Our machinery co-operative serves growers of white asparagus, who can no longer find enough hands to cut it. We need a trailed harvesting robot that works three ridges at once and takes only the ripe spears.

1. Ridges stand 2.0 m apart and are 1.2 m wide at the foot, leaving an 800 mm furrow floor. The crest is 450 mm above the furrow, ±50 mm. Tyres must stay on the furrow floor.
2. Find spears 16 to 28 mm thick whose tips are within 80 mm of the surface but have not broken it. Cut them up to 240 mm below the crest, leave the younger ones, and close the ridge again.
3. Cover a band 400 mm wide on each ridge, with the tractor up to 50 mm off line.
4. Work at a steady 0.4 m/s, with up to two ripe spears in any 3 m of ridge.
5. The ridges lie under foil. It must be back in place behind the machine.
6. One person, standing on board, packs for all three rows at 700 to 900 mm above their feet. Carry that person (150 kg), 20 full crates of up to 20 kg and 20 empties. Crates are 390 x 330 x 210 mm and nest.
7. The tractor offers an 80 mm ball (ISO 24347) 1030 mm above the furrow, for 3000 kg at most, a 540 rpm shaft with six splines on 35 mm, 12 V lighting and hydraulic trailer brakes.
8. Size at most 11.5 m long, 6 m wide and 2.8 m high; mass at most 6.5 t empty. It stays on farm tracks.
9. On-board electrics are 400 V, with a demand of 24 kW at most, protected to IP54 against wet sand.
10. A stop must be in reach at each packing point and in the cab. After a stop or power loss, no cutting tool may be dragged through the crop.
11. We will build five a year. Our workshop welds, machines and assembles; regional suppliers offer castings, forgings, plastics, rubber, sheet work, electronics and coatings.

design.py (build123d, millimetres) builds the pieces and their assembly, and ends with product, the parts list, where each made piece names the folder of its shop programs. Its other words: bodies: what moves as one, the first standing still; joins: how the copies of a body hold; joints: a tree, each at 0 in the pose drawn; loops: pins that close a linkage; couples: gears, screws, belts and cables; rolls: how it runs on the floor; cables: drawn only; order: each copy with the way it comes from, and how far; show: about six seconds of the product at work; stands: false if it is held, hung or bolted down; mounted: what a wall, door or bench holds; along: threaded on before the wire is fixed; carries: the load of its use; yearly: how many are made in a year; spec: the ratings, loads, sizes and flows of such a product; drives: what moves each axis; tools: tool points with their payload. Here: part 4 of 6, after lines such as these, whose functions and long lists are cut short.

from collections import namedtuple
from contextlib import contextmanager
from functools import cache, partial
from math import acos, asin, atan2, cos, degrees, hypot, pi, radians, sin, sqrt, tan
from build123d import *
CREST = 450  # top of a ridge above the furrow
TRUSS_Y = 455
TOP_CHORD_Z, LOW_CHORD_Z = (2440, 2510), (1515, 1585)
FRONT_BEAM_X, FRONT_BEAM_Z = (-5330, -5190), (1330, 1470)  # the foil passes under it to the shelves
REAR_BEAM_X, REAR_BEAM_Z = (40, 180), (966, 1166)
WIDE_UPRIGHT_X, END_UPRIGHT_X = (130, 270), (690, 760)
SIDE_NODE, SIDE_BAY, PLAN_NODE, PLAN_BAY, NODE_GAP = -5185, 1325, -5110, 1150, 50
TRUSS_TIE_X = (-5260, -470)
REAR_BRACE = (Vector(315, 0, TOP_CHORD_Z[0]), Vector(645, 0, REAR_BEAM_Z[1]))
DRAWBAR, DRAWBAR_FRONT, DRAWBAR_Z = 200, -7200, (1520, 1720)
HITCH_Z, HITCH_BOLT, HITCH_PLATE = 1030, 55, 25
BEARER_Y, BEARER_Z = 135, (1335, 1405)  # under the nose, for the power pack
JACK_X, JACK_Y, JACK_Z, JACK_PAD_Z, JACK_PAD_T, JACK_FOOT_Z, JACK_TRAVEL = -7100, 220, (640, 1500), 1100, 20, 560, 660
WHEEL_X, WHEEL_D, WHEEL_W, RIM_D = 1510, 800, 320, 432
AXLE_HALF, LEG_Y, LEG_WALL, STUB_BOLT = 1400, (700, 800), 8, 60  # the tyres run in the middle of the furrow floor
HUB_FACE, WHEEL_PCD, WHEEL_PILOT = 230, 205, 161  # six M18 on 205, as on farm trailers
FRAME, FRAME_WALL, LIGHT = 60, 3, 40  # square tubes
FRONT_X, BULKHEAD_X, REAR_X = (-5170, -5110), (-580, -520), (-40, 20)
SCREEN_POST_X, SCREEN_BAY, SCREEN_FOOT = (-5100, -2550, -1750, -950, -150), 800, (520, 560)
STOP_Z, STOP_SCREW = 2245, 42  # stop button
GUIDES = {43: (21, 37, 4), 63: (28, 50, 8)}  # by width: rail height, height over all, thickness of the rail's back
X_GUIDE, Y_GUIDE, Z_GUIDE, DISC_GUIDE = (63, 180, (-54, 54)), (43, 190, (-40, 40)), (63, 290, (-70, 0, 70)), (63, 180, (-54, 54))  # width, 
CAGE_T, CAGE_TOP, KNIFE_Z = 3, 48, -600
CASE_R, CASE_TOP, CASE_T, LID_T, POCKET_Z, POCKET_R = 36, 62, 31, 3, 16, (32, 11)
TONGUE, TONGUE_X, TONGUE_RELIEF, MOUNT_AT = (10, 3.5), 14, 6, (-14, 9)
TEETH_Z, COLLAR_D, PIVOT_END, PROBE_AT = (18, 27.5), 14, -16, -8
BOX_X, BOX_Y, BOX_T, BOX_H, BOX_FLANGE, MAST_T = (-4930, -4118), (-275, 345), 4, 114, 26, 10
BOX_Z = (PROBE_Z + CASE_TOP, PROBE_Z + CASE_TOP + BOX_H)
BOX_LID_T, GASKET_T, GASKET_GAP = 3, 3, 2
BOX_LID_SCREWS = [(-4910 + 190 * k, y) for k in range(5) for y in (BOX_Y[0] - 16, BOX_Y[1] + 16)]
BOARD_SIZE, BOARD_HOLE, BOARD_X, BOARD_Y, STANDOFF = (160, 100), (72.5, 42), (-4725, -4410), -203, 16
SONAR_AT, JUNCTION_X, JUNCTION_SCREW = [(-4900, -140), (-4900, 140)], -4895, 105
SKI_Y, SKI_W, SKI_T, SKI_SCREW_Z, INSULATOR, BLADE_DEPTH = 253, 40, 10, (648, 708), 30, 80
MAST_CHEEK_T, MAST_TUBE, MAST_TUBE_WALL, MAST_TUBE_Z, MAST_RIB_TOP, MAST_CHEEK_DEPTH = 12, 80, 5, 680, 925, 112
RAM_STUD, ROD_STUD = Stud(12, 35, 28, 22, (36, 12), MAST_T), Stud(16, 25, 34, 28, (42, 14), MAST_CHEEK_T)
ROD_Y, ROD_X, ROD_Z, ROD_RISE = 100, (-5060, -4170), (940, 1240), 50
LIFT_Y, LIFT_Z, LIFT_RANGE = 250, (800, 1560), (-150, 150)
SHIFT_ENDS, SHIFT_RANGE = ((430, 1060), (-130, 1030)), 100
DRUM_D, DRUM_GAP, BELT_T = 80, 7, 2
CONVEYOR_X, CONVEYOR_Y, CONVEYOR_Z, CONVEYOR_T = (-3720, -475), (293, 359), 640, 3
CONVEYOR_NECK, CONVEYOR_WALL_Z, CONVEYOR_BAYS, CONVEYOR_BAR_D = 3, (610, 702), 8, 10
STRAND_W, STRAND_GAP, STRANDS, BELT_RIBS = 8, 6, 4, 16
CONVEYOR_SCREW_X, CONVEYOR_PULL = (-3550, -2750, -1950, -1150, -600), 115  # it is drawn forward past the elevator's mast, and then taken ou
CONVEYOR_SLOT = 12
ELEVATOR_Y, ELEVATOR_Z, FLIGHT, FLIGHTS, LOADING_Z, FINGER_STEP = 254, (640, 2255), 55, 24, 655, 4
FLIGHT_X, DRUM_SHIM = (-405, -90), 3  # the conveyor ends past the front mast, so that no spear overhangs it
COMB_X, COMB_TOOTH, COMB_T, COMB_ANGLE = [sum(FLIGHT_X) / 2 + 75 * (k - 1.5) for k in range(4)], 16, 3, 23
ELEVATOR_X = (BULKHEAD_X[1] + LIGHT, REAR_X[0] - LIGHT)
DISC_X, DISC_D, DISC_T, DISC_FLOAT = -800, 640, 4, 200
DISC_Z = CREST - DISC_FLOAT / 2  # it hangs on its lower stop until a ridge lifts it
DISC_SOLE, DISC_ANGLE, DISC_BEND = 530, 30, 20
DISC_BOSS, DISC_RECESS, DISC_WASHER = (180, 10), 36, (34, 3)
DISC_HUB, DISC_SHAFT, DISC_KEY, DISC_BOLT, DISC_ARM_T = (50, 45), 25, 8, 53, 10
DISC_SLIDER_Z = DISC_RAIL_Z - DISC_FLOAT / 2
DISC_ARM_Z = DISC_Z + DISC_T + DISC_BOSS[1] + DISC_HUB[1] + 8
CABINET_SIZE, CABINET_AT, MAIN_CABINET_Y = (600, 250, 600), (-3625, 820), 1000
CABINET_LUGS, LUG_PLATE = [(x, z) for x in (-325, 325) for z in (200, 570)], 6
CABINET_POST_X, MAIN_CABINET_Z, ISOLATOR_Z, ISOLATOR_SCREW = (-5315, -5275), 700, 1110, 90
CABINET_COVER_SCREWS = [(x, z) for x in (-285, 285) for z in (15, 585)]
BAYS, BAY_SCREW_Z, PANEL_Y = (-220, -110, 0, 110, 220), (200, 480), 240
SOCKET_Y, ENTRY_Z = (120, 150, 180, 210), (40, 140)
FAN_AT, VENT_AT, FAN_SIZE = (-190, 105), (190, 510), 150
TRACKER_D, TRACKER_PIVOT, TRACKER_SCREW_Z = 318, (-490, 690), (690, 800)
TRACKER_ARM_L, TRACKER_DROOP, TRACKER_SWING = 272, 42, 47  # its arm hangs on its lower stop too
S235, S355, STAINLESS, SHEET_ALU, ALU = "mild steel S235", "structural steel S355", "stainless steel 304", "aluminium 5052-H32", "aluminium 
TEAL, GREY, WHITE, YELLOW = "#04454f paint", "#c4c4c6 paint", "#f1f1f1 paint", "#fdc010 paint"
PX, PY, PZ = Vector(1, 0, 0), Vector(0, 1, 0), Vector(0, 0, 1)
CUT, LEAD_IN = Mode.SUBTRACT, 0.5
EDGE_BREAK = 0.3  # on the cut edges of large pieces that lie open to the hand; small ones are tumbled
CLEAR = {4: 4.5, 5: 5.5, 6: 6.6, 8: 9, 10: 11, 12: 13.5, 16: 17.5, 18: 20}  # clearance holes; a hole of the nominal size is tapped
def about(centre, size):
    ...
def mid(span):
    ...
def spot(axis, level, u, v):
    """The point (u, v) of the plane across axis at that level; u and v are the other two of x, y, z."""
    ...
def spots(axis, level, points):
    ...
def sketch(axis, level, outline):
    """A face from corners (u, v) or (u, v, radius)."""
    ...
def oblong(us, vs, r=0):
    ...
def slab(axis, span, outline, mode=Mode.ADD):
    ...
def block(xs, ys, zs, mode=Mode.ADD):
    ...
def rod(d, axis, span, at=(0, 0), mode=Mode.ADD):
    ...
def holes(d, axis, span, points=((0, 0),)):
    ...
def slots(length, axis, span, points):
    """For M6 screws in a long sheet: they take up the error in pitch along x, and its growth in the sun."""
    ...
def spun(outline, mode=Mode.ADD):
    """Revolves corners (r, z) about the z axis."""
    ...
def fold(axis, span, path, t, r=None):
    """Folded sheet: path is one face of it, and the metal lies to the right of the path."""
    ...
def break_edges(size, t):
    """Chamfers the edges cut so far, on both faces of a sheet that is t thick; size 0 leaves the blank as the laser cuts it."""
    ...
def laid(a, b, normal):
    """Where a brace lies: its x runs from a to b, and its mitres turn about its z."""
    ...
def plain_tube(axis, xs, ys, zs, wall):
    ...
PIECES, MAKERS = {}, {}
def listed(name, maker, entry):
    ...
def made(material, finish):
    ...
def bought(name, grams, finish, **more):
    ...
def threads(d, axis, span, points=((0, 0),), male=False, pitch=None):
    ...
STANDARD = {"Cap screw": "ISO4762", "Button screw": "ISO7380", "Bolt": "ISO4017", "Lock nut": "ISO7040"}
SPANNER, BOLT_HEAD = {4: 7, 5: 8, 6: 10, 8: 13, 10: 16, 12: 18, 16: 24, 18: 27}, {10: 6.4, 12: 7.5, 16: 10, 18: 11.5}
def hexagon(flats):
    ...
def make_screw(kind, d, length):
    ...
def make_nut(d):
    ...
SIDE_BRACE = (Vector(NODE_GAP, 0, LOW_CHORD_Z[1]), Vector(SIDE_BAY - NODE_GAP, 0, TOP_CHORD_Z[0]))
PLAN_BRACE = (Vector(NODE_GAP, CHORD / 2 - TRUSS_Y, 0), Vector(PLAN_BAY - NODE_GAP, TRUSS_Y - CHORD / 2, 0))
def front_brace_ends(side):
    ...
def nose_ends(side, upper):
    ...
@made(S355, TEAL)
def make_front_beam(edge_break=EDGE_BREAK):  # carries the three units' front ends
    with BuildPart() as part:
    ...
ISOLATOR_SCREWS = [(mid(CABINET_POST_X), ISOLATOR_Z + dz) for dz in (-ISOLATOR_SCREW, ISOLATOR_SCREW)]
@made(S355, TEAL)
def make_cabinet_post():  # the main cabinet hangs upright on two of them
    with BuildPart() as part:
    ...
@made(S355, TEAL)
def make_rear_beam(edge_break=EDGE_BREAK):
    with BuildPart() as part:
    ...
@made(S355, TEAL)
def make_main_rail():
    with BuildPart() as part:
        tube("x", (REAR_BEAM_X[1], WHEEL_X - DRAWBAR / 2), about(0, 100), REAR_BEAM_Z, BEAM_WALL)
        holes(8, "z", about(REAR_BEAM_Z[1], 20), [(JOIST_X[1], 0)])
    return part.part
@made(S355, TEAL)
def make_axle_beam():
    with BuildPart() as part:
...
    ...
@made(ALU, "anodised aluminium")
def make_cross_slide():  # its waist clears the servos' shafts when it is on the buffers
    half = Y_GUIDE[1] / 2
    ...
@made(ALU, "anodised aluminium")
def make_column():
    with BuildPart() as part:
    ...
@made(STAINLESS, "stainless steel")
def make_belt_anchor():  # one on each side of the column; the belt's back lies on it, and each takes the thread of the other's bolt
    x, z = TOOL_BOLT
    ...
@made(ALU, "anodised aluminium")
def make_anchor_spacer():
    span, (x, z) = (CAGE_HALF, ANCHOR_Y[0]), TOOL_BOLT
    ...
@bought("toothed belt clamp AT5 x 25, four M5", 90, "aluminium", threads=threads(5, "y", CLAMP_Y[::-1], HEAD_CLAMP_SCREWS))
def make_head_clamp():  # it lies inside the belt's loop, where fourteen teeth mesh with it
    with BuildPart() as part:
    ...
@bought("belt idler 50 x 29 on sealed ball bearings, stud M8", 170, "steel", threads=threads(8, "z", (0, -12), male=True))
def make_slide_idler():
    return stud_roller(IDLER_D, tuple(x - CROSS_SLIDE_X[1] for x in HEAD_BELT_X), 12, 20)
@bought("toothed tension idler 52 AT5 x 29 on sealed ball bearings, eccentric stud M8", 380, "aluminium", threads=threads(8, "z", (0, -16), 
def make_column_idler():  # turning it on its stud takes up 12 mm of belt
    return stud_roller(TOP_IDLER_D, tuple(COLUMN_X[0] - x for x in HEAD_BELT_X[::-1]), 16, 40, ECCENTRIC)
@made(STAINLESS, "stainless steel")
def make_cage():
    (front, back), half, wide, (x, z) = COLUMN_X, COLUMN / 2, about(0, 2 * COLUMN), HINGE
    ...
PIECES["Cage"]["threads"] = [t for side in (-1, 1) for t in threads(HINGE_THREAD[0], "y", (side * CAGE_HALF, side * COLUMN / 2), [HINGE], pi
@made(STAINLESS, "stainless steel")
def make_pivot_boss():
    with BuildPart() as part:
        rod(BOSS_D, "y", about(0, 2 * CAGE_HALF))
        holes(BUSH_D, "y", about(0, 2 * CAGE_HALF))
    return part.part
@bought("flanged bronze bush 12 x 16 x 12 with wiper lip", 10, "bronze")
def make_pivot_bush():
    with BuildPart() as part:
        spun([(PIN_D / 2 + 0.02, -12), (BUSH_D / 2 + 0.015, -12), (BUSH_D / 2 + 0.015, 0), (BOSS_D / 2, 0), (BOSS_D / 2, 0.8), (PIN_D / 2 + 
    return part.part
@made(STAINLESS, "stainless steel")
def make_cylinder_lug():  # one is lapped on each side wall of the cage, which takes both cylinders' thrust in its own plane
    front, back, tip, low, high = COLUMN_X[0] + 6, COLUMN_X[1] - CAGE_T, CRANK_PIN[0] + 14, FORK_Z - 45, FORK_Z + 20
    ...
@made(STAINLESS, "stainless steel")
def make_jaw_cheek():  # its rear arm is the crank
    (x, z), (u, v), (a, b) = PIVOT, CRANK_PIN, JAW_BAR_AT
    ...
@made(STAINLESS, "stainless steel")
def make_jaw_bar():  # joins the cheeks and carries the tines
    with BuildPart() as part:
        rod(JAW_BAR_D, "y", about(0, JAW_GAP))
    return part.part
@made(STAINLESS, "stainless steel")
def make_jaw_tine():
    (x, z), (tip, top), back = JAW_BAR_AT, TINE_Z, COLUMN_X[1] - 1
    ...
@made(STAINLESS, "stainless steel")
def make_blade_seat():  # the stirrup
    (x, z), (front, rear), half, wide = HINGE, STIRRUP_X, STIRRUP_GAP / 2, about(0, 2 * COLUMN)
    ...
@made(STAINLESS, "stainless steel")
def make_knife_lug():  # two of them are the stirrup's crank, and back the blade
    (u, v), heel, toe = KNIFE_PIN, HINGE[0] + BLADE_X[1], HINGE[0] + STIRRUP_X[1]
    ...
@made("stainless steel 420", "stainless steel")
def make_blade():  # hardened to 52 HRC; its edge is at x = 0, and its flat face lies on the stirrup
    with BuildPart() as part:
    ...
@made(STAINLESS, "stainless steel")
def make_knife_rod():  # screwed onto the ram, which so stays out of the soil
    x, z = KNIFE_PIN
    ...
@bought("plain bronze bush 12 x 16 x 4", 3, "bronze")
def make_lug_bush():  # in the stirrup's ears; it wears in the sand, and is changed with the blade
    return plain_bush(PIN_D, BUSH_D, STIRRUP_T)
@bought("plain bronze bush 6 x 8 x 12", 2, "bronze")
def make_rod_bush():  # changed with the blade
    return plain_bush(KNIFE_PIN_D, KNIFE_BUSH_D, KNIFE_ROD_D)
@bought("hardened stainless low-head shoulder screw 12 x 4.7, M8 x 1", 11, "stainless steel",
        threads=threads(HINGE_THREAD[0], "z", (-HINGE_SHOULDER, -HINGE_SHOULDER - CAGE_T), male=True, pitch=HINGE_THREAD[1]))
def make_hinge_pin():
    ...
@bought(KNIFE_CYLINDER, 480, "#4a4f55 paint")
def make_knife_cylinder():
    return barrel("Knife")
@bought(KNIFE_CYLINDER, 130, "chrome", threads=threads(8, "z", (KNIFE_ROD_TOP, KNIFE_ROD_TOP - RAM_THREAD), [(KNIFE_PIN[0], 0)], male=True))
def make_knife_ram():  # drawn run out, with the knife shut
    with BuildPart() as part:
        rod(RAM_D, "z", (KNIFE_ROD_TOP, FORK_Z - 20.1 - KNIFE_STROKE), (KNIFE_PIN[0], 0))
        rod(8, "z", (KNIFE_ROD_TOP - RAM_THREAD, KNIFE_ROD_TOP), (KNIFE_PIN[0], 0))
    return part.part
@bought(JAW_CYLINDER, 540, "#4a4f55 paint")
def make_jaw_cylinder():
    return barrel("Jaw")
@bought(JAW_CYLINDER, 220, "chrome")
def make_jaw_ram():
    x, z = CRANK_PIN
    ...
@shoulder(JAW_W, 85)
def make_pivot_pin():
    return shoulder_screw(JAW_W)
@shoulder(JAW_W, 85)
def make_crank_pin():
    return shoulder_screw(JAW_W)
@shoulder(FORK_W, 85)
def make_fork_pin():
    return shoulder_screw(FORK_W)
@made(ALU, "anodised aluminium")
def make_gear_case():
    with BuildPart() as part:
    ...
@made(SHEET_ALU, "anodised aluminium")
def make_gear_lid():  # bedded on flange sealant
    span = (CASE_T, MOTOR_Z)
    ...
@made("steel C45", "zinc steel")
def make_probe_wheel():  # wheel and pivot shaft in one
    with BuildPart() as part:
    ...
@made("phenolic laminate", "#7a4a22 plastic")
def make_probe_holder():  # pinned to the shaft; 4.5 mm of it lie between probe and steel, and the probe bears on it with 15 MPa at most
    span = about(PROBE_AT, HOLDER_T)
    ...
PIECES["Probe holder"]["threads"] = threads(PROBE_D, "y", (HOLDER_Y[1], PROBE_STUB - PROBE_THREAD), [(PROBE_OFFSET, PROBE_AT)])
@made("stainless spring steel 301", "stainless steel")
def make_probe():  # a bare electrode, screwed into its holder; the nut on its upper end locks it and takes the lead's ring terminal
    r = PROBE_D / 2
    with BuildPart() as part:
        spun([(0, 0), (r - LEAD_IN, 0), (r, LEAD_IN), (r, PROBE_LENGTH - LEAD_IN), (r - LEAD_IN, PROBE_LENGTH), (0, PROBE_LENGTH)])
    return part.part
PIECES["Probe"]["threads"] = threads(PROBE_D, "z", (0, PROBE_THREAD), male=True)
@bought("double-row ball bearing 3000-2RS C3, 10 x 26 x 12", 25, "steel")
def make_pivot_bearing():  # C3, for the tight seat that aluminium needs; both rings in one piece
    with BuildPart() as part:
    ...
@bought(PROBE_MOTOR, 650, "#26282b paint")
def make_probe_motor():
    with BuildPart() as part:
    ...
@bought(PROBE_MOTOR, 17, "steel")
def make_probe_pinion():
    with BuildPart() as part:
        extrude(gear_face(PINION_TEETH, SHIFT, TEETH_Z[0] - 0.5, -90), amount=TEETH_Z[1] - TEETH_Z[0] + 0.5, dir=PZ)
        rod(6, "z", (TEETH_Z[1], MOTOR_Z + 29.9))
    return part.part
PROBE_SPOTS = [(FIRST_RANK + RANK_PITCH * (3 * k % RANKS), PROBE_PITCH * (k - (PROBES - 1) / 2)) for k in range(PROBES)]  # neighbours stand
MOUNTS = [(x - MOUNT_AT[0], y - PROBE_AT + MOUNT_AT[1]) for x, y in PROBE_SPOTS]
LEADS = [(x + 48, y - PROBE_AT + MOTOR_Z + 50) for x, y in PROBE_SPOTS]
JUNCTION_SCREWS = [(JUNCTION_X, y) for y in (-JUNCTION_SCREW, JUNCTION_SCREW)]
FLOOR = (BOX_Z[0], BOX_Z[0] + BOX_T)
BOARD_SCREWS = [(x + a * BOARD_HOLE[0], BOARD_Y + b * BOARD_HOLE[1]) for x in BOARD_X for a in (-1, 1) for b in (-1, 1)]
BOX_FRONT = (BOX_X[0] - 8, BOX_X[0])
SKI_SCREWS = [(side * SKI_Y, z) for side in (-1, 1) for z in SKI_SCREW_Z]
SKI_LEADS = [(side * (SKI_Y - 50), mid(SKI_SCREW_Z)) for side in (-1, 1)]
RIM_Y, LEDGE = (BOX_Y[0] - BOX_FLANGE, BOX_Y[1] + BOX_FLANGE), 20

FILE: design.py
BOX_INLET, BOX_INLET_D, STANDOFF_D = (-4880, 230), 40, 7.1


@made(SHEET_ALU, "anodised aluminium")
def make_box_tray(edge_break=EDGE_BREAK):
    (y0, y1), top = BOX_Y, BOX_Z[1]
    with BuildPart() as part:
        fold("x", BOX_X, [(y0 - BOX_FLANGE, top), (y0 + BOX_T, top), (y0 + BOX_T, FLOOR[1]), (y1 - BOX_T, FLOOR[1]), (y1 - BOX_T, top), (y1 + BOX_FLANGE, top)], BOX_T)
        break_edges(edge_break, BOX_T)
        for x, y in PROBE_SPOTS:
            block(about(x - TONGUE_X, TONGUE[0] + 0.3), about(y - PROBE_AT + CASE_T / 2, CASE_T + 0.3), FLOOR, CUT)
        holes(CLEAR[6], "z", FLOOR, MOUNTS)
        holes(LEAD_HOLE, "z", FLOOR, LEADS)
        holes(CLEAR[5], "z", FLOOR, JUNCTION_SCREWS)
        holes(STANDOFF_D, "z", FLOOR, BOARD_SCREWS)
        holes(18, "z", FLOOR, SONAR_AT)
        holes(CLEAR[5], "z", (top - BOX_T, top), BOX_LID_SCREWS)
    return part.part


@made(SHEET_ALU, "anodised aluminium")
def make_box_front(edge_break=EDGE_BREAK):
    with BuildPart() as part:
        slab("x", BOX_FRONT, [(BOX_Y[0] - 6, BOX_Z[0] - 6, 6), (BOX_Y[1] + 6, BOX_Z[0] - 6, 6), (RIM_Y[1], BOX_Z[1], 3), (RIM_Y[0], BOX_Z[1], 3)])
        break_edges(edge_break, BOX_FRONT[1] - BOX_FRONT[0])
        holes(8, "x", BOX_FRONT, SKI_SCREWS)
        holes(LEAD_HOLE, "x", BOX_FRONT, SKI_LEADS)
    return part.part


@made(SHEET_ALU, "anodised aluminium")
def make_box_mast(edge_break=EDGE_BREAK):  # the box's rear wall; all six links end on it
    left, right, ear, top = BOX_Y[0] - 10, BOX_Y[1] + 10, LIFT_Z[0] + 30, ROD_Z[1] + 40
    y, z = SHIFT_ENDS[1]
    with BuildPart() as part:
        slab("x", MAST_X, [(left, BOX_Z[0] - 8, 6), (right, BOX_Z[0] - 8, 6), (right, BOX_Z[1] + 10, 10), (LIFT_Y + 20, ear, 20), (110, ear + 60, 40), (90, top, 10), (-90, top, 10),
                           (y - 28, z + 10, 20), (y - 28, ear + 30, 30), (left, ear, 20)])
        break_edges(edge_break, MAST_T)
        holes(CLEAR[12], "x", MAST_X, [(-LIFT_Y, LIFT_Z[0]), (LIFT_Y, LIFT_Z[0]), (y, z)])
    return part.part


@made(SHEET_ALU, "anodised aluminium")
def make_mast_cheek():
    nose, top, span = MAST_X[0] - MAST_CHEEK_DEPTH, ROD_Z[1] + 30, about(0, MAST_CHEEK_T)
    with BuildPart() as part:
        slab("y", span, [(MAST_X[0], BOX_Z[1] + 40), (MAST_X[0], top), (ROD_X[1] - 32, top, 20), (nose, ROD_Z[0] - 40, 60), (MAST_X[0] - 12, BOX_Z[1] + 40)])
        holes(CLEAR[ROD_STUD.d], "y", span, [(ROD_X[1], z) for z in ROD_Z])
    return part.part


MAST_TUBE_X, MAST_TUBE_SPAN = (MAST_X[1], MAST_X[1] + MAST_TUBE), about(MAST_TUBE_Z, MAST_TUBE)


@made(ALU, "anodised aluminium")
def make_mast_tube():  # brings the box's moment, 600 N m with all probes in moist sand, from the tray's side walls to the ribs
    return plain_tube("y", MAST_TUBE_X, BOX_Y, MAST_TUBE_SPAN, MAST_TUBE_WALL)


@made(SHEET_ALU, "anodised aluminium")
def make_mast_tube_cap():
    with BuildPart() as part:
        slab("y", about(0, BOX_T), [(MAST_X[1], MAST_TUBE_SPAN[0] - 20), (MAST_TUBE_X[1] + 5, MAST_TUBE_SPAN[0] - 5, 8), (MAST_TUBE_X[1] + 5, MAST_TUBE_SPAN[1] + 5, 8), (MAST_X[1], MAST_TUBE_SPAN[1] + 20)])
    return part.part


@made(SHEET_ALU, "anodised aluminium")
def make_mast_rib():  # behind each cheek; it hooks over the tube, and laps the cheek by 150
    (front, rear), (low, high) = MAST_TUBE_X, MAST_TUBE_SPAN
    with BuildPart() as part:
        slab("y", about(0, MAST_CHEEK_T), [(front, high), (rear, high), (rear, low + 8), (rear + 18, low + 8, 8), (rear + 18, high + 30, 30), (front + 12, MAST_RIB_TOP), (front, MAST_RIB_TOP)])
    return part.part


@made(SHEET_ALU, "anodised aluminium")
def make_box_ledge():  # carries the gasket across the mast; its ends follow the tray's bends, and are seal-welded to them
    span, top, r = (BOX_X[1] - LEDGE, BOX_X[1]), BOX_Z[1], 2 * BOX_T
    with BuildPart() as part:
        block(span, BOX_Y, (top - 20, top))
        for ys in ((BOX_Y[0] - 30, BOX_Y[0] + BOX_T), (BOX_Y[1] - BOX_T, BOX_Y[1] + 30)):
            slab("x", span, oblong(ys, (top - 40, top), r), CUT)
    return part.part


@made("foam", "black rubber")
def make_box_gasket():  # closed-cell; the lid squeezes it by a third
    span = (BOX_Z[1], BOX_Z[1] + GASKET_T)
    with BuildPart() as part:
        slab("z", span, oblong((BOX_FRONT[0], BOX_X[1] - 10), RIM_Y, 3))
        slab("z", span, oblong((BOX_X[0], BOX_X[1] - LEDGE), (BOX_Y[0] - BOX_T, BOX_Y[1] + BOX_T), 3), CUT)
        holes(CLEAR[5], "z", span, BOX_LID_SCREWS)
    return part.part


BOX_LID_Z = (BOX_Z[1] + GASKET_GAP, BOX_Z[1] + GASKET_GAP + BOX_LID_T)


@made(SHEET_ALU, "anodised aluminium")
def make_box_lid():  # its ends are turned up, to press the gasket between the rows of screws
    front, rear, top = BOX_FRONT[0] - 4, BOX_X[1] - 7, BOX_LID_Z[1]
    with BuildPart() as part:
        fold("y", RIM_Y, [(front, top + 22), (front, top), (rear, top), (rear, top + 22)], BOX_LID_T)
        holes(CLEAR[5], "z", BOX_LID_Z, BOX_LID_SCREWS)
        holes(BOX_INLET_D, "z", BOX_LID_Z, [BOX_INLET])
    return part.part


BOARD_T, BOARD_HOLES = 1.6, [(a * BOARD_HOLE[0], b * BOARD_HOLE[1]) for a in (-1, 1) for b in (-1, 1)]


@made("FR4", "green")
def make_probe_board():  # current amplifiers for twelve probes, a controller and the bus driver
    with BuildPart() as part:
        block(about(0, BOARD_SIZE[0]), about(0, BOARD_SIZE[1]), (0, BOARD_T))
        holes(4.3, "z", (0, BOARD_T), BOARD_HOLES)
    return part.part


def make_standoff():
    with BuildPart() as part:
        rod(STANDOFF_D, "z", (0, STANDOFF))
        holes(4, "z", (0, STANDOFF))
    return part.part


listed("Standoff", make_standoff, {"bought": f"STANDOFF M4x{STANDOFF}"})


def grommet(hole):
    """The membrane that closes round the leads is left off"""
    r = hole / 2
    with BuildPart() as part:
        spun([(r - 2, -6), (r, -6), (r, 0), (r + 2.5, 0), (r + 2.5, 2), (r - 2, 2)])
    return part.part


@bought("push-in membrane grommet for a 13 hole", 1, "black rubber", material="rubber EPDM")
def make_lead_grommet():
    return grommet(LEAD_HOLE)


@bought("push-in membrane grommet for a 40 hole", 3, "black rubber", material="rubber EPDM")
def make_box_grommet():
    return grommet(BOX_INLET_D)


@bought("push-in membrane grommet for a 100 hole", 8, "black rubber", material="rubber EPDM")
def make_inlet_grommet():
    return grommet(INLET_D)


JUNCTION_SIZE = (40, 190, 40)


@bought("junction block with fieldbus, 24 ways of 48 V fused at 6.3 A and 2 ways of 24 V fused at 1 A", 380, "#e8e8e8 plastic")
def make_junction_block():
    with BuildPart() as part:
        block(about(0, JUNCTION_SIZE[0]), about(0, JUNCTION_SIZE[1]), (0, JUNCTION_SIZE[2]))
        block(about(0, JUNCTION_SIZE[0]), about(0, 2 * JUNCTION_SCREW + 16), (0, 4))
        holes(CLEAR[5], "z", (0, 4), [(0, y) for _, y in JUNCTION_SCREWS])
    return part.part


@bought("ultrasonic sensor M18, 24 V, 30 to 500 mm", 60, "brass", threads=threads(18, "z", (0, -40), male=True, pitch=1))
def make_sonar():
    with BuildPart() as part:
        rod(18, "z", (-40, 0))
        slab("z", (0, 5), hexagon(24))
        rod(12, "z", (5, 22))
    return part.part


@bought("insulating rubber mount 50 x 30, M8", 110, "black rubber", threads=threads(8, "z", (0, -8), male=True) + threads(8, "z", (INSULATOR, INSULATOR - 15)))
def make_insulator():  # two of them let the ski ride 40 mm up and back over a stone, at two thirds of the moment that would bend it
    with BuildPart() as part:
        rod(50, "z", (0, INSULATOR))
        rod(8, "z", (-8, 0))
        holes(8, "z", (INSULATOR - 15, INSULATOR))
    return part.part


SKI_X = BOX_FRONT[0] - INSULATOR
SOLE_X = (SKI_X + 60, SKI_X + 270)


@made(STAINLESS, "stainless steel")
def make_ski():
    with BuildPart() as part:
        fold("y", about(0, SKI_W), [(SKI_X, SKI_SCREW_Z[1] + 18), (SKI_X, CREST + 60), (SOLE_X[0], CREST + SKI_T), (SOLE_X[1], CREST + SKI_T)], SKI_T, 15)
        holes(CLEAR[8], "x", face(SKI_X, SKI_T), [(0, z) for z in SKI_SCREW_Z])
    return part.part


@made(STAINLESS, "stainless steel")
def make_ski_blade():  # feeds the signal into moist soil
    front, rear = SOLE_X[0] + 20, SOLE_X[1] - 15
    with BuildPart() as part:
        slab("y", about(0, CAGE_T), [(front, CREST), (rear, CREST), (rear, CREST - BLADE_DEPTH, 6), (rear - 60, CREST - BLADE_DEPTH, 20), (front, CREST - 6)])
    return part.part


TIE_ROD = "tie rod with two sealed ball joints M16"
LIFT_ACTUATOR = "electric actuator 24 V 8 A, 300 stroke, 2.5 kN, holding brake, potentiometer, end switches, ball joints M12"
SHIFT_ACTUATOR = "electric actuator 24 V 5 A, 200 stroke, 1.5 kN, holding brake, potentiometer, end switches, ball joints M12"
ROD_LENGTH = hypot(ROD_X[1] - ROD_X[0], ROD_RISE)
LIFT_LENGTH = LIFT_Z[1] - LIFT_Z[0]
SHIFT_LENGTH = hypot(SHIFT_ENDS[0][0] - SHIFT_ENDS[1][0], SHIFT_ENDS[0][1] - SHIFT_ENDS[1][1])


def stud_thread(stud):
    return threads(stud.d, "z", (stud.reach, stud.reach + stud.thread), male=True)


def ball_stud(stud):
    with BuildPart() as part:
        Sphere(stud.ball / 2)
        rod(stud.d, "z", (0, stud.reach + stud.thread))
        slab("z", (stud.reach - 8, stud.reach), hexagon(SPANNER[stud.d] + 1))
    return part.part


def ball_eye(z, stud=RAM_STUD):
    """A rod end about x, that far along the link."""
    rod(stud.eye[0], "x", about(0, stud.eye[1]), (0, z))
    with Locations(Pos(0, 0, z) * Rot(0, 90, 0)):
        Sphere(stud.ball / 2 + 0.05, mode=CUT)


def actuator_case(length):
    with BuildPart() as part:
        rod(11, "z", (14, 40))
        ball_eye(0)
        rod(48, "z", (40, length))
        slab("z", (40, 85), oblong((-70, 22), about(0, 50), 20))  # gear housing
        rod(44, "z", (85, 200), (-48, 0))  # motor
        holes(25.2, "z", (90, length))
    return part.part


def actuator_ram(length, rod_length):
    with BuildPart() as part:
        rod(11, "z", (length - 40, length - 14))
        ball_eye(length)
        rod(25, "z", (length - 40 - rod_length, length - 40))
    return part.part


@bought(TIE_ROD, 1300, "zinc steel")
def make_tie_rod():  # 3.1 kN at most
    with BuildPart() as part:
        rod(13, "z", (17, ROD_LENGTH - 17))
        rod(22, "z", (45, ROD_LENGTH - 45))
        ball_eye(0, ROD_STUD)
        ball_eye(ROD_LENGTH, ROD_STUD)
    return part.part


@bought(TIE_ROD, 180, "steel", threads=stud_thread(ROD_STUD))
def make_rod_stud():
    return ball_stud(ROD_STUD)


@bought(LIFT_ACTUATOR, 3800, "#26282b paint")
def make_lift_actuator():
    return actuator_case(LIFT_LENGTH + LIFT_RANGE[0] - 45)


@bought(LIFT_ACTUATOR, 700, "stainless steel")
def make_lift_ram():
    return actuator_ram(LIFT_LENGTH, 400)


@bought(LIFT_ACTUATOR, 95, "steel", threads=stud_thread(RAM_STUD))
def make_lift_stud():
    return ball_stud(RAM_STUD)


@bought(SHIFT_ACTUATOR, 3200, "#26282b paint")
def make_shift_actuator():
    return actuator_case(SHIFT_LENGTH - SHIFT_RANGE - 45)


@bought(SHIFT_ACTUATOR, 550, "stainless steel")
def make_shift_ram():
    return actuator_ram(SHIFT_LENGTH, 300)


@bought(SHIFT_ACTUATOR, 95, "steel", threads=stud_thread(RAM_STUD))
def make_shift_stud():
    return ball_stud(RAM_STUD)


# ======== Conveyor, elevator and repair disc ========

CONVEYOR_W = CONVEYOR_Y[1] - CONVEYOR_Y[0] - 2 * CONVEYOR_T
ELEVATOR_W = ELEVATOR_X[1] - ELEVATOR_X[0] - DRUM_SHIM
ELEVATOR_NECK = FLIGHT_X[0] - ELEVATOR_X[0] - DRUM_SHIM - 2  # bare axle, beside the conveyor's end
CONVEYOR_FOOT = (SCREEN_FOOT[1], SCREEN_FOOT[1] + CONVEYOR_T)


CONVEYOR_SPAN, CONVEYOR_ENDS = (CONVEYOR_X[0] - 25, CONVEYOR_X[1] + 25), [(x, CONVEYOR_Z) for x in CONVEYOR_X]
CONVEYOR_BARS = [(CONVEYOR_X[0] + (CONVEYOR_X[1] - CONVEYOR_X[0]) * k / CONVEYOR_BAYS, CONVEYOR_Z + (DRUM_D - CONVEYOR_BAR_D - 1) / 2) for k in range(1, CONVEYOR_BAYS)]


@made(STAINLESS, "stainless steel")
def make_conveyor_bed(edge_break=EDGE_BREAK):  # the lane's right wall, and its foot
    right = CONVEYOR_Y[1]
    with BuildPart() as part:
        fold("x", CONVEYOR_SPAN, [(right, CONVEYOR_WALL_Z[1]), (right, CONVEYOR_FOOT[1]), (SCREEN_Y[1] - 4, CONVEYOR_FOOT[1])], CONVEYOR_T, 3 * CONVEYOR_T)
        for x in (BEARER_X[1], *SCREEN_POST_X[1:-1]):
            slab("z", CONVEYOR_FOOT, oblong((x - LIGHT / 2 - 10, x + LIGHT / 2 + CONVEYOR_PULL + 10), (SCREEN_Y[0] - 10, SCREEN_Y[1] + 20), 5), CUT)
        break_edges(edge_break, CONVEYOR_T)
        holes(CLEAR[8], "y", CONVEYOR_Y, CONVEYOR_ENDS)
        holes(CONVEYOR_BAR_D + 0.2, "y", CONVEYOR_Y, CONVEYOR_BARS)
        holes(CLEAR[6], "z", CONVEYOR_FOOT, CONVEYOR_SCREWS[-1:])  # places the lane's end at the elevator
        slots(CONVEYOR_SLOT, "z", CONVEYOR_FOOT, CONVEYOR_SCREWS[:-1])
    return part.part


@made(STAINLESS, "stainless steel")
def make_conveyor_wall(edge_break=EDGE_BREAK):  # the lane's left wall
    with BuildPart() as part:
        slab("y", (CONVEYOR_Y[0], CONVEYOR_Y[0] + CONVEYOR_T), oblong(CONVEYOR_SPAN, CONVEYOR_WALL_Z, 8))
        break_edges(edge_break, CONVEYOR_T)
        holes(CLEAR[8], "y", CONVEYOR_Y, CONVEYOR_ENDS)
        holes(CONVEYOR_BAR_D + 0.2, "y", CONVEYOR_Y, CONVEYOR_BARS)
    return part.part


@made(STAINLESS, "stainless steel")
def make_conveyor_bar():  # seven of them join the walls and carry the belt; the lane has no floor, so that sand falls back onto the ridge
    with BuildPart() as part:
        rod(CONVEYOR_BAR_D, "y", about(0, CONVEYOR_W + 2 * CONVEYOR_T))
    return part.part


def drum_axle(width, stator, neck):
    """The fixed part of a drum: its axle with tapped ends, and what it carries inside."""
    with BuildPart() as part:
        rod(20, "z", (0, width))
        rod(stator, "z", (neck + 9, width - DRUM_GAP - 9))
        holes(8, "z", (0, 20))
        holes(8, "z", (width - 20, width))
    return part.part


def drum_shell(width, stator, neck):
    with BuildPart() as part:
        rod(DRUM_D, "z", (neck, width - DRUM_GAP))
        holes(20.1, "z", (0, width))
        holes(stator + 0.5, "z", (neck + 8.9, width - DRUM_GAP - 8.9))
    return part.part


def axle_threads(width):
    return threads(8, "z", (0, 20)) + threads(8, "z", (width, width - 20))


CONVEYOR_DRUM = "hub motor 80 x 50, 24 V 60 W 4.5 N m 120 rpm, with planetary gear, IP66"
# The clutch lets a flight press with 73 N at most, and a hand can turn it back: the outlet's slot is within the operator's reach.
ELEVATOR_DRUM = "toothed drum motor 80 x 320 with guide groove, 24 V 90 W 8 N m 80 rpm, planetary gear, slip clutch 3 N m, absolute encoder on the shell, IP66"
CONVEYOR_ROLLER, ELEVATOR_ROLLER = "idler drum 80 x 50 on two sealed ball bearings", "idler drum 80 x 320 with guide groove, on two sealed ball bearings"


@made(STAINLESS, "stainless steel")
def make_drum_shim():  # its thickness is chosen at fitting, to take up the error between the masts
    with BuildPart() as part:
        rod(20, "z", (-DRUM_SHIM, 0))
        holes(CLEAR[8], "z", (-DRUM_SHIM, 0))
    return part.part


@bought(CONVEYOR_DRUM, 1000, "steel", threads=axle_threads(CONVEYOR_W))
def make_conveyor_motor():
    return drum_axle(CONVEYOR_W, 70, CONVEYOR_NECK)


@bought(CONVEYOR_DRUM, 450, "stainless steel")
def make_conveyor_drum():
    return drum_shell(CONVEYOR_W, 70, CONVEYOR_NECK)


@bought(CONVEYOR_ROLLER, 200, "steel", threads=axle_threads(CONVEYOR_W))
def make_conveyor_axle():
    return drum_axle(CONVEYOR_W, 30, CONVEYOR_NECK)


@bought(CONVEYOR_ROLLER, 450, "stainless steel")
def make_conveyor_roller():
    return drum_shell(CONVEYOR_W, 30, CONVEYOR_NECK)


@bought(ELEVATOR_DRUM, 3800, "steel", threads=axle_threads(ELEVATOR_W))
def make_elevator_motor():
    return drum_axle(ELEVATOR_W, 70, ELEVATOR_NECK)

@bought(ELEVATOR_DRUM, 2400, "stainless steel")
def make_elevator_drum():
    return drum_shell(ELEVATOR_W, 70, ELEVATOR_NECK)


@bought(ELEVATOR_ROLLER, 1300, "steel", threads=axle_threads(ELEVATOR_W))
def make_elevator_axle():
    return drum_axle(ELEVATOR_W, 30, ELEVATOR_NECK)


@bought(ELEVATOR_ROLLER, 2400, "stainless steel")
def make_elevator_roller():
    return drum_shell(ELEVATOR_W, 30, ELEVATOR_NECK)


@bought("elastic food-grade PU sieve belt 50 wide, four strands with cross ribs, welded endless in place", 600, "#2f6fc0 plastic", material="TPU")
def make_conveyor_belt():  # stretched 2%; it lies under the cage and in line with the elevator's flights; its gaps stop short of the drums
    (front, rear), zs, left = CONVEYOR_X, about(CONVEYOR_Z, DRUM_D), CONVEYOR_Y[0] + CONVEYOR_T + CONVEYOR_NECK
    pitch, mesh = STRAND_W + STRAND_GAP, (rear - front) / BELT_RIBS
    gaps = [oblong(about(front + (k + 0.5) * mesh, mesh - STRAND_W), (left + n * pitch - STRAND_GAP, left + n * pitch)) for k in range(BELT_RIBS) for n in range(1, STRANDS)]
    with BuildPart() as part:
        belt_loop("y", (left, left + STRANDS * pitch - STRAND_GAP), (front - DRUM_D / 2, rear + DRUM_D / 2), zs, BELT_T)
        extrude([sketch("z", zs[0] - BELT_T, gap) for gap in gaps], amount=DRUM_D + 2 * BELT_T, dir=PZ, mode=CUT)
    return part.part


ELEVATOR_R, ELEVATOR_RISE = (DRUM_D + BELT_T) / 2, ELEVATOR_Z[1] - ELEVATOR_Z[0]
FLIGHT_PITCH = 2 * (ELEVATOR_RISE + pi * ELEVATOR_R) / FLIGHTS


def on_elevator(s, out, ahead):
    """(y, z) of a point on a flight whose root lies s along the belt, from the foot of its rising side."""
    half, s = divmod(s, ELEVATOR_RISE + pi * ELEVATOR_R)
    wrap = max(s - ELEVATOR_RISE, 0) / ELEVATOR_R
    p = (1j * (min(s, ELEVATOR_RISE) - ELEVATOR_RISE / 2) + complex(ELEVATOR_R + out, ahead) * complex(cos(wrap), sin(wrap))) * (-1 if half else 1)
    return ELEVATOR_Y + p.real, mid(ELEVATOR_Z) + p.imag


@bought("toothed food-grade PU belt 315 wide, with a guide rib and 24 soft slotted flights, welded endless in place", 4300, "#2f6fc0 plastic", material="TPU")
def make_elevator_belt():  # it steps by one flight: at rest, one waits below the conveyor's end while another has shed its spear onto the comb
    xs, (low, high), r = FLIGHT_X, ELEVATOR_Z, DRUM_D / 2
    edges, section = [xs[0], *[x for tooth in COMB_X for x in about(tooth, COMB_TOOTH + 12)], xs[1]], ((0, 0), (FLIGHT - 1, 16), (FLIGHT - 1, 20), (0, 6))
    with BuildPart() as part:
        belt_loop("x", xs, about(ELEVATOR_Y, DRUM_D), (low - r, high + r), BELT_T)
        for n, (start, end) in enumerate(zip(edges[::2], edges[1::2])):  # each finger stands lower than the last, so that a spear slides in over the slots
            roots = [LOADING_Z - low - FINGER_STEP * n + k * FLIGHT_PITCH for k in range(FLIGHTS)]
            extrude([sketch("x", start, [on_elevator(s, *p) for p in section]) for s in roots], amount=end - start, dir=PX)
    return part.part


DISC_ARM_X, DISC_MOTOR_Z = BULKHEAD_X[0] - GUIDES[63][1], DISC_ARM_Z + DISC_ARM_T
DISC_SLIDER_SCREWS = [(0, DISC_SLIDER_Z + z) for z in DISC_GUIDE[2]]
DISC_BOLTS = [(0, -DISC_BOLT), (0, DISC_BOLT)]
DISC_MOTOR = "hydraulic orbital motor 80 cm3, 100 N m at 100 bar, SAE A flange, shaft 25"
DISC_HUB_Z = (DISC_Z + DISC_T + DISC_BOSS[1], DISC_Z + DISC_T + DISC_BOSS[1] + DISC_HUB[1])


@made(S235, TEAL)
def make_disc_arm():
    span = (DISC_ARM_Z, DISC_MOTOR_Z)
    with BuildPart() as part:
        fold("y", about(0, 140), [(DISC_ARM_X, DISC_SLIDER_Z + 85), (DISC_ARM_X, DISC_ARM_Z), (DISC_X - 65, DISC_ARM_Z)], DISC_ARM_T, 15)
        holes(CLEAR[8], "x", (DISC_ARM_X - DISC_ARM_T, DISC_ARM_X), DISC_SLIDER_SCREWS)
        holes(83, "z", span, [(DISC_X, 0)])
        holes(10, "z", span, [(DISC_X + x, y) for x, y in DISC_BOLTS])
    return part.part


@bought(DISC_MOTOR, 5500, "#26282b paint")
def make_disc_motor():
    z = DISC_MOTOR_Z
    with BuildPart() as part:
        rod(82.5, "z", (z - 6, z))
        slab("z", (z, z + 14), oblong(about(0, 96), about(0, 132), 45))
        rod(80, "z", (z + 14, z + 140))
        block((-55, 0), about(0, 64), (z + 25, z + 75))  # ports
        holes(DISC_SHAFT + 0.1, "z", (z - 6, z + 60))
        holes(CLEAR[10], "z", (z, z + 14), DISC_BOLTS)
    return part.part


@bought(DISC_MOTOR, 450, "steel", threads=threads(8, "z", (DISC_HUB_Z[0], DISC_HUB_Z[0] + 22)))
def make_disc_motor_shaft():
    with BuildPart() as part:
        rod(DISC_SHAFT - 0.02, "z", (DISC_HUB_Z[0], DISC_MOTOR_Z + 59.9))
        rod(DISC_SHAFT + 5, "z", (DISC_HUB_Z[1], DISC_HUB_Z[1] + 8))  # shoulder
        block((0, DISC_SHAFT / 2 + 3), about(0, DISC_KEY - 0.02), (DISC_HUB_Z[0] + 4, DISC_HUB_Z[1] - 4))
        holes(8, "z", (DISC_HUB_Z[0], DISC_HUB_Z[0] + 22))
    return part.part


KEYWAY_TO = DISC_SHAFT / 2 + 3.3


@made(S355, "zinc steel")
def make_disc_hub():
    r, length = DISC_HUB[0] / 2, DISC_HUB[1]
    with BuildPart() as part:
        spun([(DISC_SHAFT / 2, 0), (r, 0), (r, length - LEAD_IN), (r - LEAD_IN, length), (DISC_SHAFT / 2 + LEAD_IN, length), (DISC_SHAFT / 2, length - LEAD_IN)])
        block((0, KEYWAY_TO), about(0, DISC_KEY), (0, length), CUT)
    return part.part


@made(S235, "zinc steel")
def make_disc_boss():  # stiffens the dish's middle; washer and screw lie in its bore, 6 above the sole
    with BuildPart() as part:
        rod(DISC_BOSS[0], "z", (0, DISC_BOSS[1]))
        holes(DISC_RECESS, "z", (0, DISC_BOSS[1]))
    return part.part


@made(S235, "zinc steel")
def make_disc_washer():
    with BuildPart() as part:
        rod(DISC_WASHER[0], "z", (-DISC_WASHER[1], 0))
        holes(CLEAR[8], "z", (-DISC_WASHER[1], 0))
    return part.part


DISC_PROFILE = [(DISC_RECESS / 2, DISC_T), (DISC_SOLE / 2, DISC_T), (DISC_D / 2, DISC_T + (DISC_D - DISC_SOLE) / 2 * tan(radians(DISC_ANGLE)))]  # its upper face


@made(S235, "zinc steel")
def make_repair_disc():  # a dish whose rim stands above the crest: it rides up on the soil, and its turning sole, as wide as the band that is cut, rubs the holes shut
    (bore, top), (knee, _), (rim, high), slope = *DISC_PROFILE, radians(DISC_ANGLE)
    with BuildPart() as part:
        spun([(bore, 0), (knee + DISC_T * tan(slope / 2), 0, DISC_BEND + DISC_T), (rim + DISC_T * sin(slope), high - DISC_T * cos(slope), EDGE_BREAK), (rim, high, EDGE_BREAK),
              (knee, top, DISC_BEND), (bore, top)])
    return part.part


TRACKER = "measuring wheel 1 m on a trailing arm with a rubber torsion spring, with encoder 24 V"
TRACKER_AXLE = (TRACKER_PIVOT[0] + TRACKER_ARM_L * cos(radians(TRACKER_DROOP)), TRACKER_PIVOT[1] - TRACKER_ARM_L * sin(radians(TRACKER_DROOP)))
TRACKER_PLATE_Y, TRACKER_ARM_Y = (PORTAL[0] - 8, PORTAL[0]), (PORTAL[0] - 48, PORTAL[0] - 40)


@bought(TRACKER, 1100, "zinc steel")
def make_tracker_pivot():  # holds the spring
    x, z = TRACKER_PIVOT
    with BuildPart() as part:
        slab("y", TRACKER_PLATE_Y, oblong((BULKHEAD_X[0] + 8, x + 30), (TRACKER_SCREW_Z[0] - 18, TRACKER_SCREW_Z[1] + 18), 10))
        rod(50, "y", (TRACKER_ARM_Y[1] + 0.2, TRACKER_PLATE_Y[0]), TRACKER_PIVOT)
        holes(20.1, "y", (TRACKER_ARM_Y[1], TRACKER_PLATE_Y[0]), [TRACKER_PIVOT])
        holes(CLEAR[8], "y", TRACKER_PLATE_Y, TRACKER_SCREWS)
    return part.part


@bought(TRACKER, 1500, "zinc steel")
def make_tracker_arm():  # tells the controller how far the soil has passed; the wheel runs on the crest that the disc has firmed
    a, b, (outer, inner) = complex(*TRACKER_PIVOT), complex(*TRACKER_AXLE), TRACKER_ARM_Y
    way = 25 * (b - a) / abs(b - a)
    with BuildPart() as part:
        slab("y", TRACKER_ARM_Y, [(p.real, p.imag, 20) for p in (a - way * (1 + 1j), b + way * (1 - 1j), b + way * (1 + 1j), a - way * (1 - 1j))])
        rod(20, "y", (inner, TRACKER_PLATE_Y[0] - 0.1), TRACKER_PIVOT)
        rod(58, "y", (inner, inner + 50), TRACKER_AXLE)
        rod(20, "y", (outer - 50, outer), TRACKER_AXLE)
    return part.part


@bought(TRACKER, 1500, "black rubber")
def make_tracker_wheel():
    r = TRACKER_D / 2
    with BuildPart() as part:
        spun([(10.05, 0), (25, 0), (25, 16), (r - 20, 16), (r - 20, 0), (r, 0, 8), (r, 40, 8), (r - 20, 40), (r - 20, 24), (25, 24), (25, 40), (10.05, 40)])
    return part.part


# ======== Cabinets and what they hold, bought ========

BAY_SCREWS = [(x, z) for x in BAYS for z in BAY_SCREW_Z]
CABINET_X, CABINET_Z, CABINET_WALL, TAB_T = about(0, CABINET_SIZE[0]), (0, CABINET_SIZE[2]), 2, 3
LUG_Y = (CABINET_SIZE[1] - LUG_PLATE, CABINET_SIZE[1])


@bought("steel enclosure 600 x 600 x 250, with mounting plate, wall lugs, earth bar, membrane grommets and cord grips", 19000, "#cfd0cb paint",
        threads=threads(5, "y", (PANEL_Y, CABINET_SIZE[1]), BAY_SCREWS) + threads(6, "y", (0, 20), CABINET_COVER_SCREWS))
def make_cabinet():  # each entry plate is drawn as an opening
    with BuildPart() as part:
        block(CABINET_X, (0, CABINET_SIZE[1]), CABINET_Z)
        block(about(0, CABINET_SIZE[0] - 2 * CABINET_WALL), (0, PANEL_Y), (CABINET_WALL, CABINET_Z[1] - CABINET_WALL), CUT)
        for x, z in CABINET_COVER_SCREWS:
            block(about(x, 28), (0, 20), about(z, 28))
        for x, z in CABINET_LUGS:
            slab("y", LUG_Y, oblong(about(x - 8 * x / abs(x), 44), about(z, 30), 5))
        holes(CLEAR[8], "y", LUG_Y, CABINET_LUGS)
        holes(6, "y", (0, 20), CABINET_COVER_SCREWS)
        holes(5, "y", (PANEL_Y, CABINET_SIZE[1]), BAY_SCREWS)
        slab("x", CABINET_X, oblong((SOCKET_Y[0] - 16, SOCKET_Y[-1] + 16), ENTRY_Z, 10), CUT)  # a membrane entry in each end
    return part.part


FAN_DEPTH = 45


@bought("cover for a 600 x 600 enclosure, with gasket, earth strap, filter fan 24 V 8 W 100 m3/h and outlet filter, IP54", 5500, "#cfd0cb paint")
def make_cabinet_cover():  # carries off 300 W at 10 degrees over the air outside
    with BuildPart() as part:
        slab("y", (-CABINET_WALL, 0), oblong(CABINET_X, CABINET_Z, 5))
        for (x, z), depth in ((FAN_AT, FAN_DEPTH), (VENT_AT, 15)):
            slab("y", (-8, -CABINET_WALL), oblong(about(x, FAN_SIZE), about(z, FAN_SIZE), 5))
            block(about(x, FAN_SIZE - 25), (0, depth), about(z, FAN_SIZE - 25))
            for k in range(-4, 5):
                block(about(x, FAN_SIZE - 40), (-8, depth), about(z + 12 * k, 6), CUT)
        holes(CLEAR[6], "y", (-CABINET_WALL, 0), CABINET_COVER_SCREWS)
    return part.part


DEVICE_Z, SOCKET_Z = (BAY_SCREW_Z[0] + 25, BAY_SCREW_Z[1] - 15), BAY_SCREW_Z[0] + 13


def device(width, depth):
    """A panel-mounted unit, with its sockets underneath."""
    with BuildPart() as part:
        block(about(0, width), (PANEL_Y - depth, PANEL_Y), DEVICE_Z)
        block(about(0, width), (PANEL_Y - TAB_T, PANEL_Y), (BAY_SCREW_Z[0] - 10, BAY_SCREW_Z[1] + 10))
        for y in SOCKET_Y:
            block(about(0, 60), about(y, 18), (SOCKET_Z, DEVICE_Z[0]))
        holes(CLEAR[5], "y", (PANEL_Y - TAB_T, PANEL_Y), [(0, z) for z in BAY_SCREW_Z])
    return part.part


@bought("two-axis servo drive 400 V, 2 x 6 A, 18 A peak, with timed safe stop, 1 kJ buffer capacitor, brake outputs and braking resistor", 4600, "#33363a plastic")
def make_servo_drive():
    return device(80, 190)


@bought("real-time controller 24 V, with fieldbus, a fused output for the valve blocks, an encoder input and five DC motor channels of 10 A", 1400, "#e8e8e8 plastic")
def make_controller():
    return device(90, 150)


@bought("power supply 400 V in with loop-through terminals, 48 V 40 A and buffered 24 V 40 A out, fused", 5600, "aluminium")
def make_power_supply():
    return device(100, 170)


@bought("distribution unit 400 V 50 A with breakers, earth-leakage trip, two safety contactors and a fused 24 V 10 A supply", 3200, "#e8e8e8 plastic")
def make_contactor_unit():
    return device(100, 170)


@bought("two-channel safety controller 24 V", 700, "#f0d020 plastic")
def make_safety_relay():
    return device(70, 140)


STOP_DEPTH = 26


@bought("emergency stop button in its box with cable gland, two break contacts, IP65", 220, "#e0201c plastic")
def make_stop_button():  # one beside each outlet, facing the deck, and two on the front beam
    with BuildPart() as part:
        slab("y", (0, TAB_T), oblong(about(0, 44), about(0, 2 * STOP_SCREW + 16), 5))
        slab("y", (TAB_T, STOP_DEPTH), oblong(about(0, 44), about(0, 66), 5))
        rod(22, "y", (STOP_DEPTH, STOP_DEPTH + 6))
        rod(40, "y", (STOP_DEPTH + 6, STOP_DEPTH + 16))
        holes(CLEAR[5], "y", (0, TAB_T), STOP_SCREWS)
    return part.part


@bought("lockable main switch 400 V 63 A in its box with cable glands, IP65", 900, "#cfd0cb plastic")
def make_isolator():
    with BuildPart() as part:
        slab("y", (-TAB_T, 0), oblong(about(0, LIGHT), about(0, 2 * ISOLATOR_SCREW + 20), 5))
        slab("y", (-80, -TAB_T), oblong(about(0, 90), about(0, 150), 8))
        rod(64, "y", (-88, -80))
        block(about(0, 14), (-108, -88), about(0, 60))  # handle
        holes(CLEAR[6], "y", (-TAB_T, 0), [(0, z - ISOLATOR_Z) for _, z in ISOLATOR_SCREWS])
    return part.part


# ======== Putting it together: each copy is noted with its place, body, joins and way in ========

PLACES, BODIES, JOINS, JOINTS, LOOPS, COUPLES, DRIVES, TOOLS, CABLES, ORDER = {}, {"frame": []}, [], [], [], [], [], [], [], []
now = {"datum": Location(), "body": "frame", "steps": ORDER}
HERE = Location()


@contextmanager
def within(datum=HERE, **changes):
    """What follows is placed from that datum, on that body."""
    before = dict(now)
    now.update(changes, datum=now["datum"] * datum)
    yield
    now.update(before)


def point(p):
    return [round(v, 3) for v in (now["datum"] * Pos(p)).position]


def heading(way):
    return [round(v, 6) for v in (now["datum"] * Pos(way)).position - now["datum"].position]


def step(names, way, travel):
    if way == "wound":
        how = {"in_place": way}
    elif isinstance(way, list):
        how = {"path": [heading(move) for move in way]}
    else:
        how = {"from": heading(way), "travel": travel} if now["steps"] else {}
    now["steps"].append({"put": names, **how})


@contextmanager
def group(name, way, travel=0, datum=HERE):
    """What follows is built aside, and then brought in as one."""
    steps = []
    with within(datum, steps=steps):
        yield
    now["steps"].append({"group": name, "steps": steps})
    step([f"@{name}"], way, travel)


def copy_of(name, at=HERE, body=None):
    PLACES.setdefault(name, []).append(now["datum"] * at)
    copy = f"{name}-{len(PLACES[name])}"
    BODIES.setdefault(body or now["body"], []).append(copy)
    return copy


def put(name, at=HERE, way=PZ, travel=100, body=None, **joins):
    copy = copy_of(name, at, body)
    step([copy], way, travel)
    JOINS.extend([copy, other, kind] for kind, others in joins.items() for other in others)
    return copy


def put_unit(way, travel, *parts):
    """Copies that go in at one step; each part is (name, place, body)."""
    names = [copy_of(*part) for part in parts]
    step(names, way, travel)
    return names


def facing(at, way, x_dir=None):
    return Plane(at, x_dir=x_dir, z_dir=way).location


def set_in(name, axis, level, points, side, pressed=None):
    """Small parts that bear at that level and face that way along the axis."""
    way = spot(axis, side, 0, 0)
    names = put_unit(way, 45, *[(name, facing(p, way)) for p in spots(axis, level, points)])
    JOINS.extend([copy, pressed, "press"] for copy in names if pressed)

def screws(kind, d, length, axis, level, points, side, *out):
    """Screws whose heads bear at that level and face that way along the axis; out is the rest of their way from a tight place."""
    name, way = f"{kind} M{d}x{length}", spot(axis, side, 0, 0)
    if name not in PIECES:
        listed(name, partial(make_screw, kind, d, length), {"bought": f"{STANDARD[kind]} M{d}x{length}", "finish": "zinc steel"})
    return put_unit([way * (length + 5), *out] if out else way, length + 5, *[(name, facing(p, way)) for p in spots(axis, level, points)])


def nuts(d, axis, level, points, side, out=None):
    name, way = f"Lock nut M{d}", spot(axis, side, 0, 0)
    if name not in PIECES:
        listed(name, partial(make_nut, d), {"bought": f"{STANDARD['Lock nut']} M{d}", "finish": "zinc steel"})
    return put_unit([way * 2 * d, out] if out else way, 7 * d, *[(name, facing(p, way)) for p in spots(axis, level, points)])


caps, buttons, bolts = (partial(screws, kind) for kind in ("Cap screw", "Button screw", "Bolt"))


def joint(name, kind, at, axis, on=None, **more):
    """A joint, and the body of the same name that it moves."""
    JOINTS.append({"name": name, "type": kind, "on": on or now["body"], "moves": name, "at": point(at), "axis": heading(axis), **more})
    return name


def drive(name, by, rated, peak, speed, **more):
    DRIVES.append({"joint": name, "by": list(by), "rated": rated, "peak": peak, "speed": speed, **more})
    moved = next(one for one in JOINTS if one["name"] == name)
    if moved["type"] == "slide" and moved["axis"][2]:  # with the power off, a brake or a closed valve bears the weight
        moved["holds_by"] = list(by)


def build_chassis():
    rear = put("Rear beam")
    rails = [put("Main rail", Pos(0, side * TRUSS_Y, 0), PZ, 250, weld=[rear]) for side in (-1, 1)]
    axle = put("Axle beam", Pos(WHEEL_X, 0, 0), PX, 100, weld=rails)
    for side in (-1, 1):
        put("Wheel leg", Pos(WHEEL_X, side * mid(LEG_Y), WHEEL_D / 2) * Rot(0, 0, 90 - 90 * side), -PZ, 100, weld=[axle])
    tops, lows, posts = [], [], []
    for side, rail in zip((-1, 1), rails):
        at = Pos(0, side * TRUSS_Y, 0)
        wide, end = put("Wide upright", at, weld=[rail, rear]), put("End upright", at, weld=[rail])
        put("Foot gusset", at * Pos(WIDE_UPRIGHT_X[1], 0, REAR_BEAM_Z[1]), PY * side, 60, weld=[wide, rail])
        top = put("Top chord", at * Pos(0, 0, mid(TOP_CHORD_Z)), weld=[wide, end])
        low = put("Low chord", at * Pos(0, 0, mid(LOW_CHORD_Z)), -PX, weld=[wide])
        put("Chord cap", at * Pos(END_UPRIGHT_X[1], 0, mid(TOP_CHORD_Z)), PX, 20, weld=[top])
        put("Rear brace", at * laid(*REAR_BRACE, PZ), PY * side, 100, weld=[top, rail])
        post = put("Truss post", at, -PX, weld=[top, low])
        put("Foot gusset", at * Pos(FRONT_BEAM_X[1], 0, TOP_CHORD_Z[0]) * Rot(180, 0, 0), PY * side, 60, weld=[post, top])
        put("Post cap", at * Pos(mid(FRONT_BEAM_X), 0, TOP_CHORD_Z[1]), PZ, 20, weld=[post])
        for bay in range(4):
            node = Pos(SIDE_NODE + SIDE_BAY * (bay + bay % 2), 0, 0) * Rot(0, 0, 180 * (bay % 2))
            put("Side brace", at * node * laid(*SIDE_BRACE, PZ), PY * side, 100, weld=[top, low])
        tops, lows, posts = tops + [top], lows + [low], posts + [post]
    front = put("Front beam", HERE, -PZ, weld=posts)
    tie = put("Truss tie", Pos(TRUSS_TIE_X[0], 0, mid(TOP_CHORD_Z)), weld=posts)
    put("Truss tie", Pos(TRUSS_TIE_X[1], 0, mid(TOP_CHORD_Z)), weld=tops)
    for bay in range(4):
        node = Pos(PLAN_NODE + PLAN_BAY * bay, 0, mid(TOP_CHORD_Z)) * Rot(180 * (bay % 2), 0, 0)
        put("Plan brace", node * laid(*PLAN_BRACE, PY), weld=tops)
    for side in (-1, 1):
        put("Front brace", laid(*front_brace_ends(side), PZ), -PX, weld=[front, tie])
    nose = [put(f"{'Upper' if upper else 'Lower'} nose tube", laid(*nose_ends(side, upper), PX), -PX, weld=[post]) for side, post in zip((-1, 1), posts) for upper in (False, True)]
    apex = put("Apex plate", HERE, -PX, weld=nose)
    drawbar = put("Drawbar", HERE, -PX, weld=[apex])
    hitch_post = put("Hitch post", HERE, -PX, weld=[drawbar])
    put("Hitch plate", HERE, -PX, weld=[hitch_post])
    for side in (-1, 1):
        put("Pack bearer", Pos(0, side * BEARER_Y, 0), PY * side, weld=[hitch_post, front])
    put("Jack pad", HERE, PY, weld=[hitch_post])
    for x, _ in CABINET_LUGS[::2]:
        put("Cabinet post", Pos(0, MAIN_CABINET_Y + x, 0), -PZ, weld=[front])
    nose_face = DRAWBAR_FRONT - HITCH_PLATE
    put("Towing eye", Pos(nose_face, 0, HITCH_Z), -PX)
    bolts(16, 50, "x", nose_face - 30, HITCH_BOLTS, -1)
    jack = put_unit(PY, 100, ("Jack",), ("Jack leg", HERE, "jack"))
    joint("jack", "slide", (JACK_X, JACK_Y, JACK_Z[0]), -PZ, range=[0, JACK_TRAVEL], holds_by=jack)
    bolts(16, 35, "y", JACK_PLATE_Y[1], JACK_BOLTS, 1)
    put("Trailer box", HERE, -PY)
    caps(6, 12, "y", TRAILER_BOX_Y[1] - 4, TRAILER_BOX_SCREWS, -1)
    for side, name in ((-1, "left wheel"), (1, "right wheel")):
        with within(facing((WHEEL_X, side * LEG_Y[1], WHEEL_D / 2), PY * side, PX)):
            joint(name, "hinge", (0, 0, HUB_FACE), PZ * side)
            put_unit(PZ, 100, ("Stub axle",), ("Wheel hub", HERE, name))
            caps(16, 30, "z", -LEG_WALL, STUB_BOLTS, -1, -PZ * 100)
            with within(body=name):
                put_unit(PZ, 400, ("Wheel rim",), ("Tyre",))
                set_in("Wheel bolt", "z", HUB_FACE + 10, WHEEL_BOLTS, 1)


def fit_cabinet(devices):
    for name, x in zip(devices, BAYS):
        put(name, Pos(x, 0, 0), -PY, 260)
    caps(5, 12, "y", PANEL_Y - TAB_T, BAY_SCREWS[: 2 * len(devices)], -1)
    put("Cabinet cover", HERE, -PY, FAN_DEPTH + 10)
    buttons(6, 16, "y", -CABINET_WALL, CABINET_COVER_SCREWS, -1)


MAIN_CABINET = Pos(CABINET_POST_X[1] + CABINET_SIZE[1], MAIN_CABINET_Y, MAIN_CABINET_Z) * Rot(0, 0, 90)  # upright, its cover away from the tractor's spray
ISOLATOR_Y = MAIN_CABINET_Y + CABINET_LUGS[0][0] - LIGHT / 2
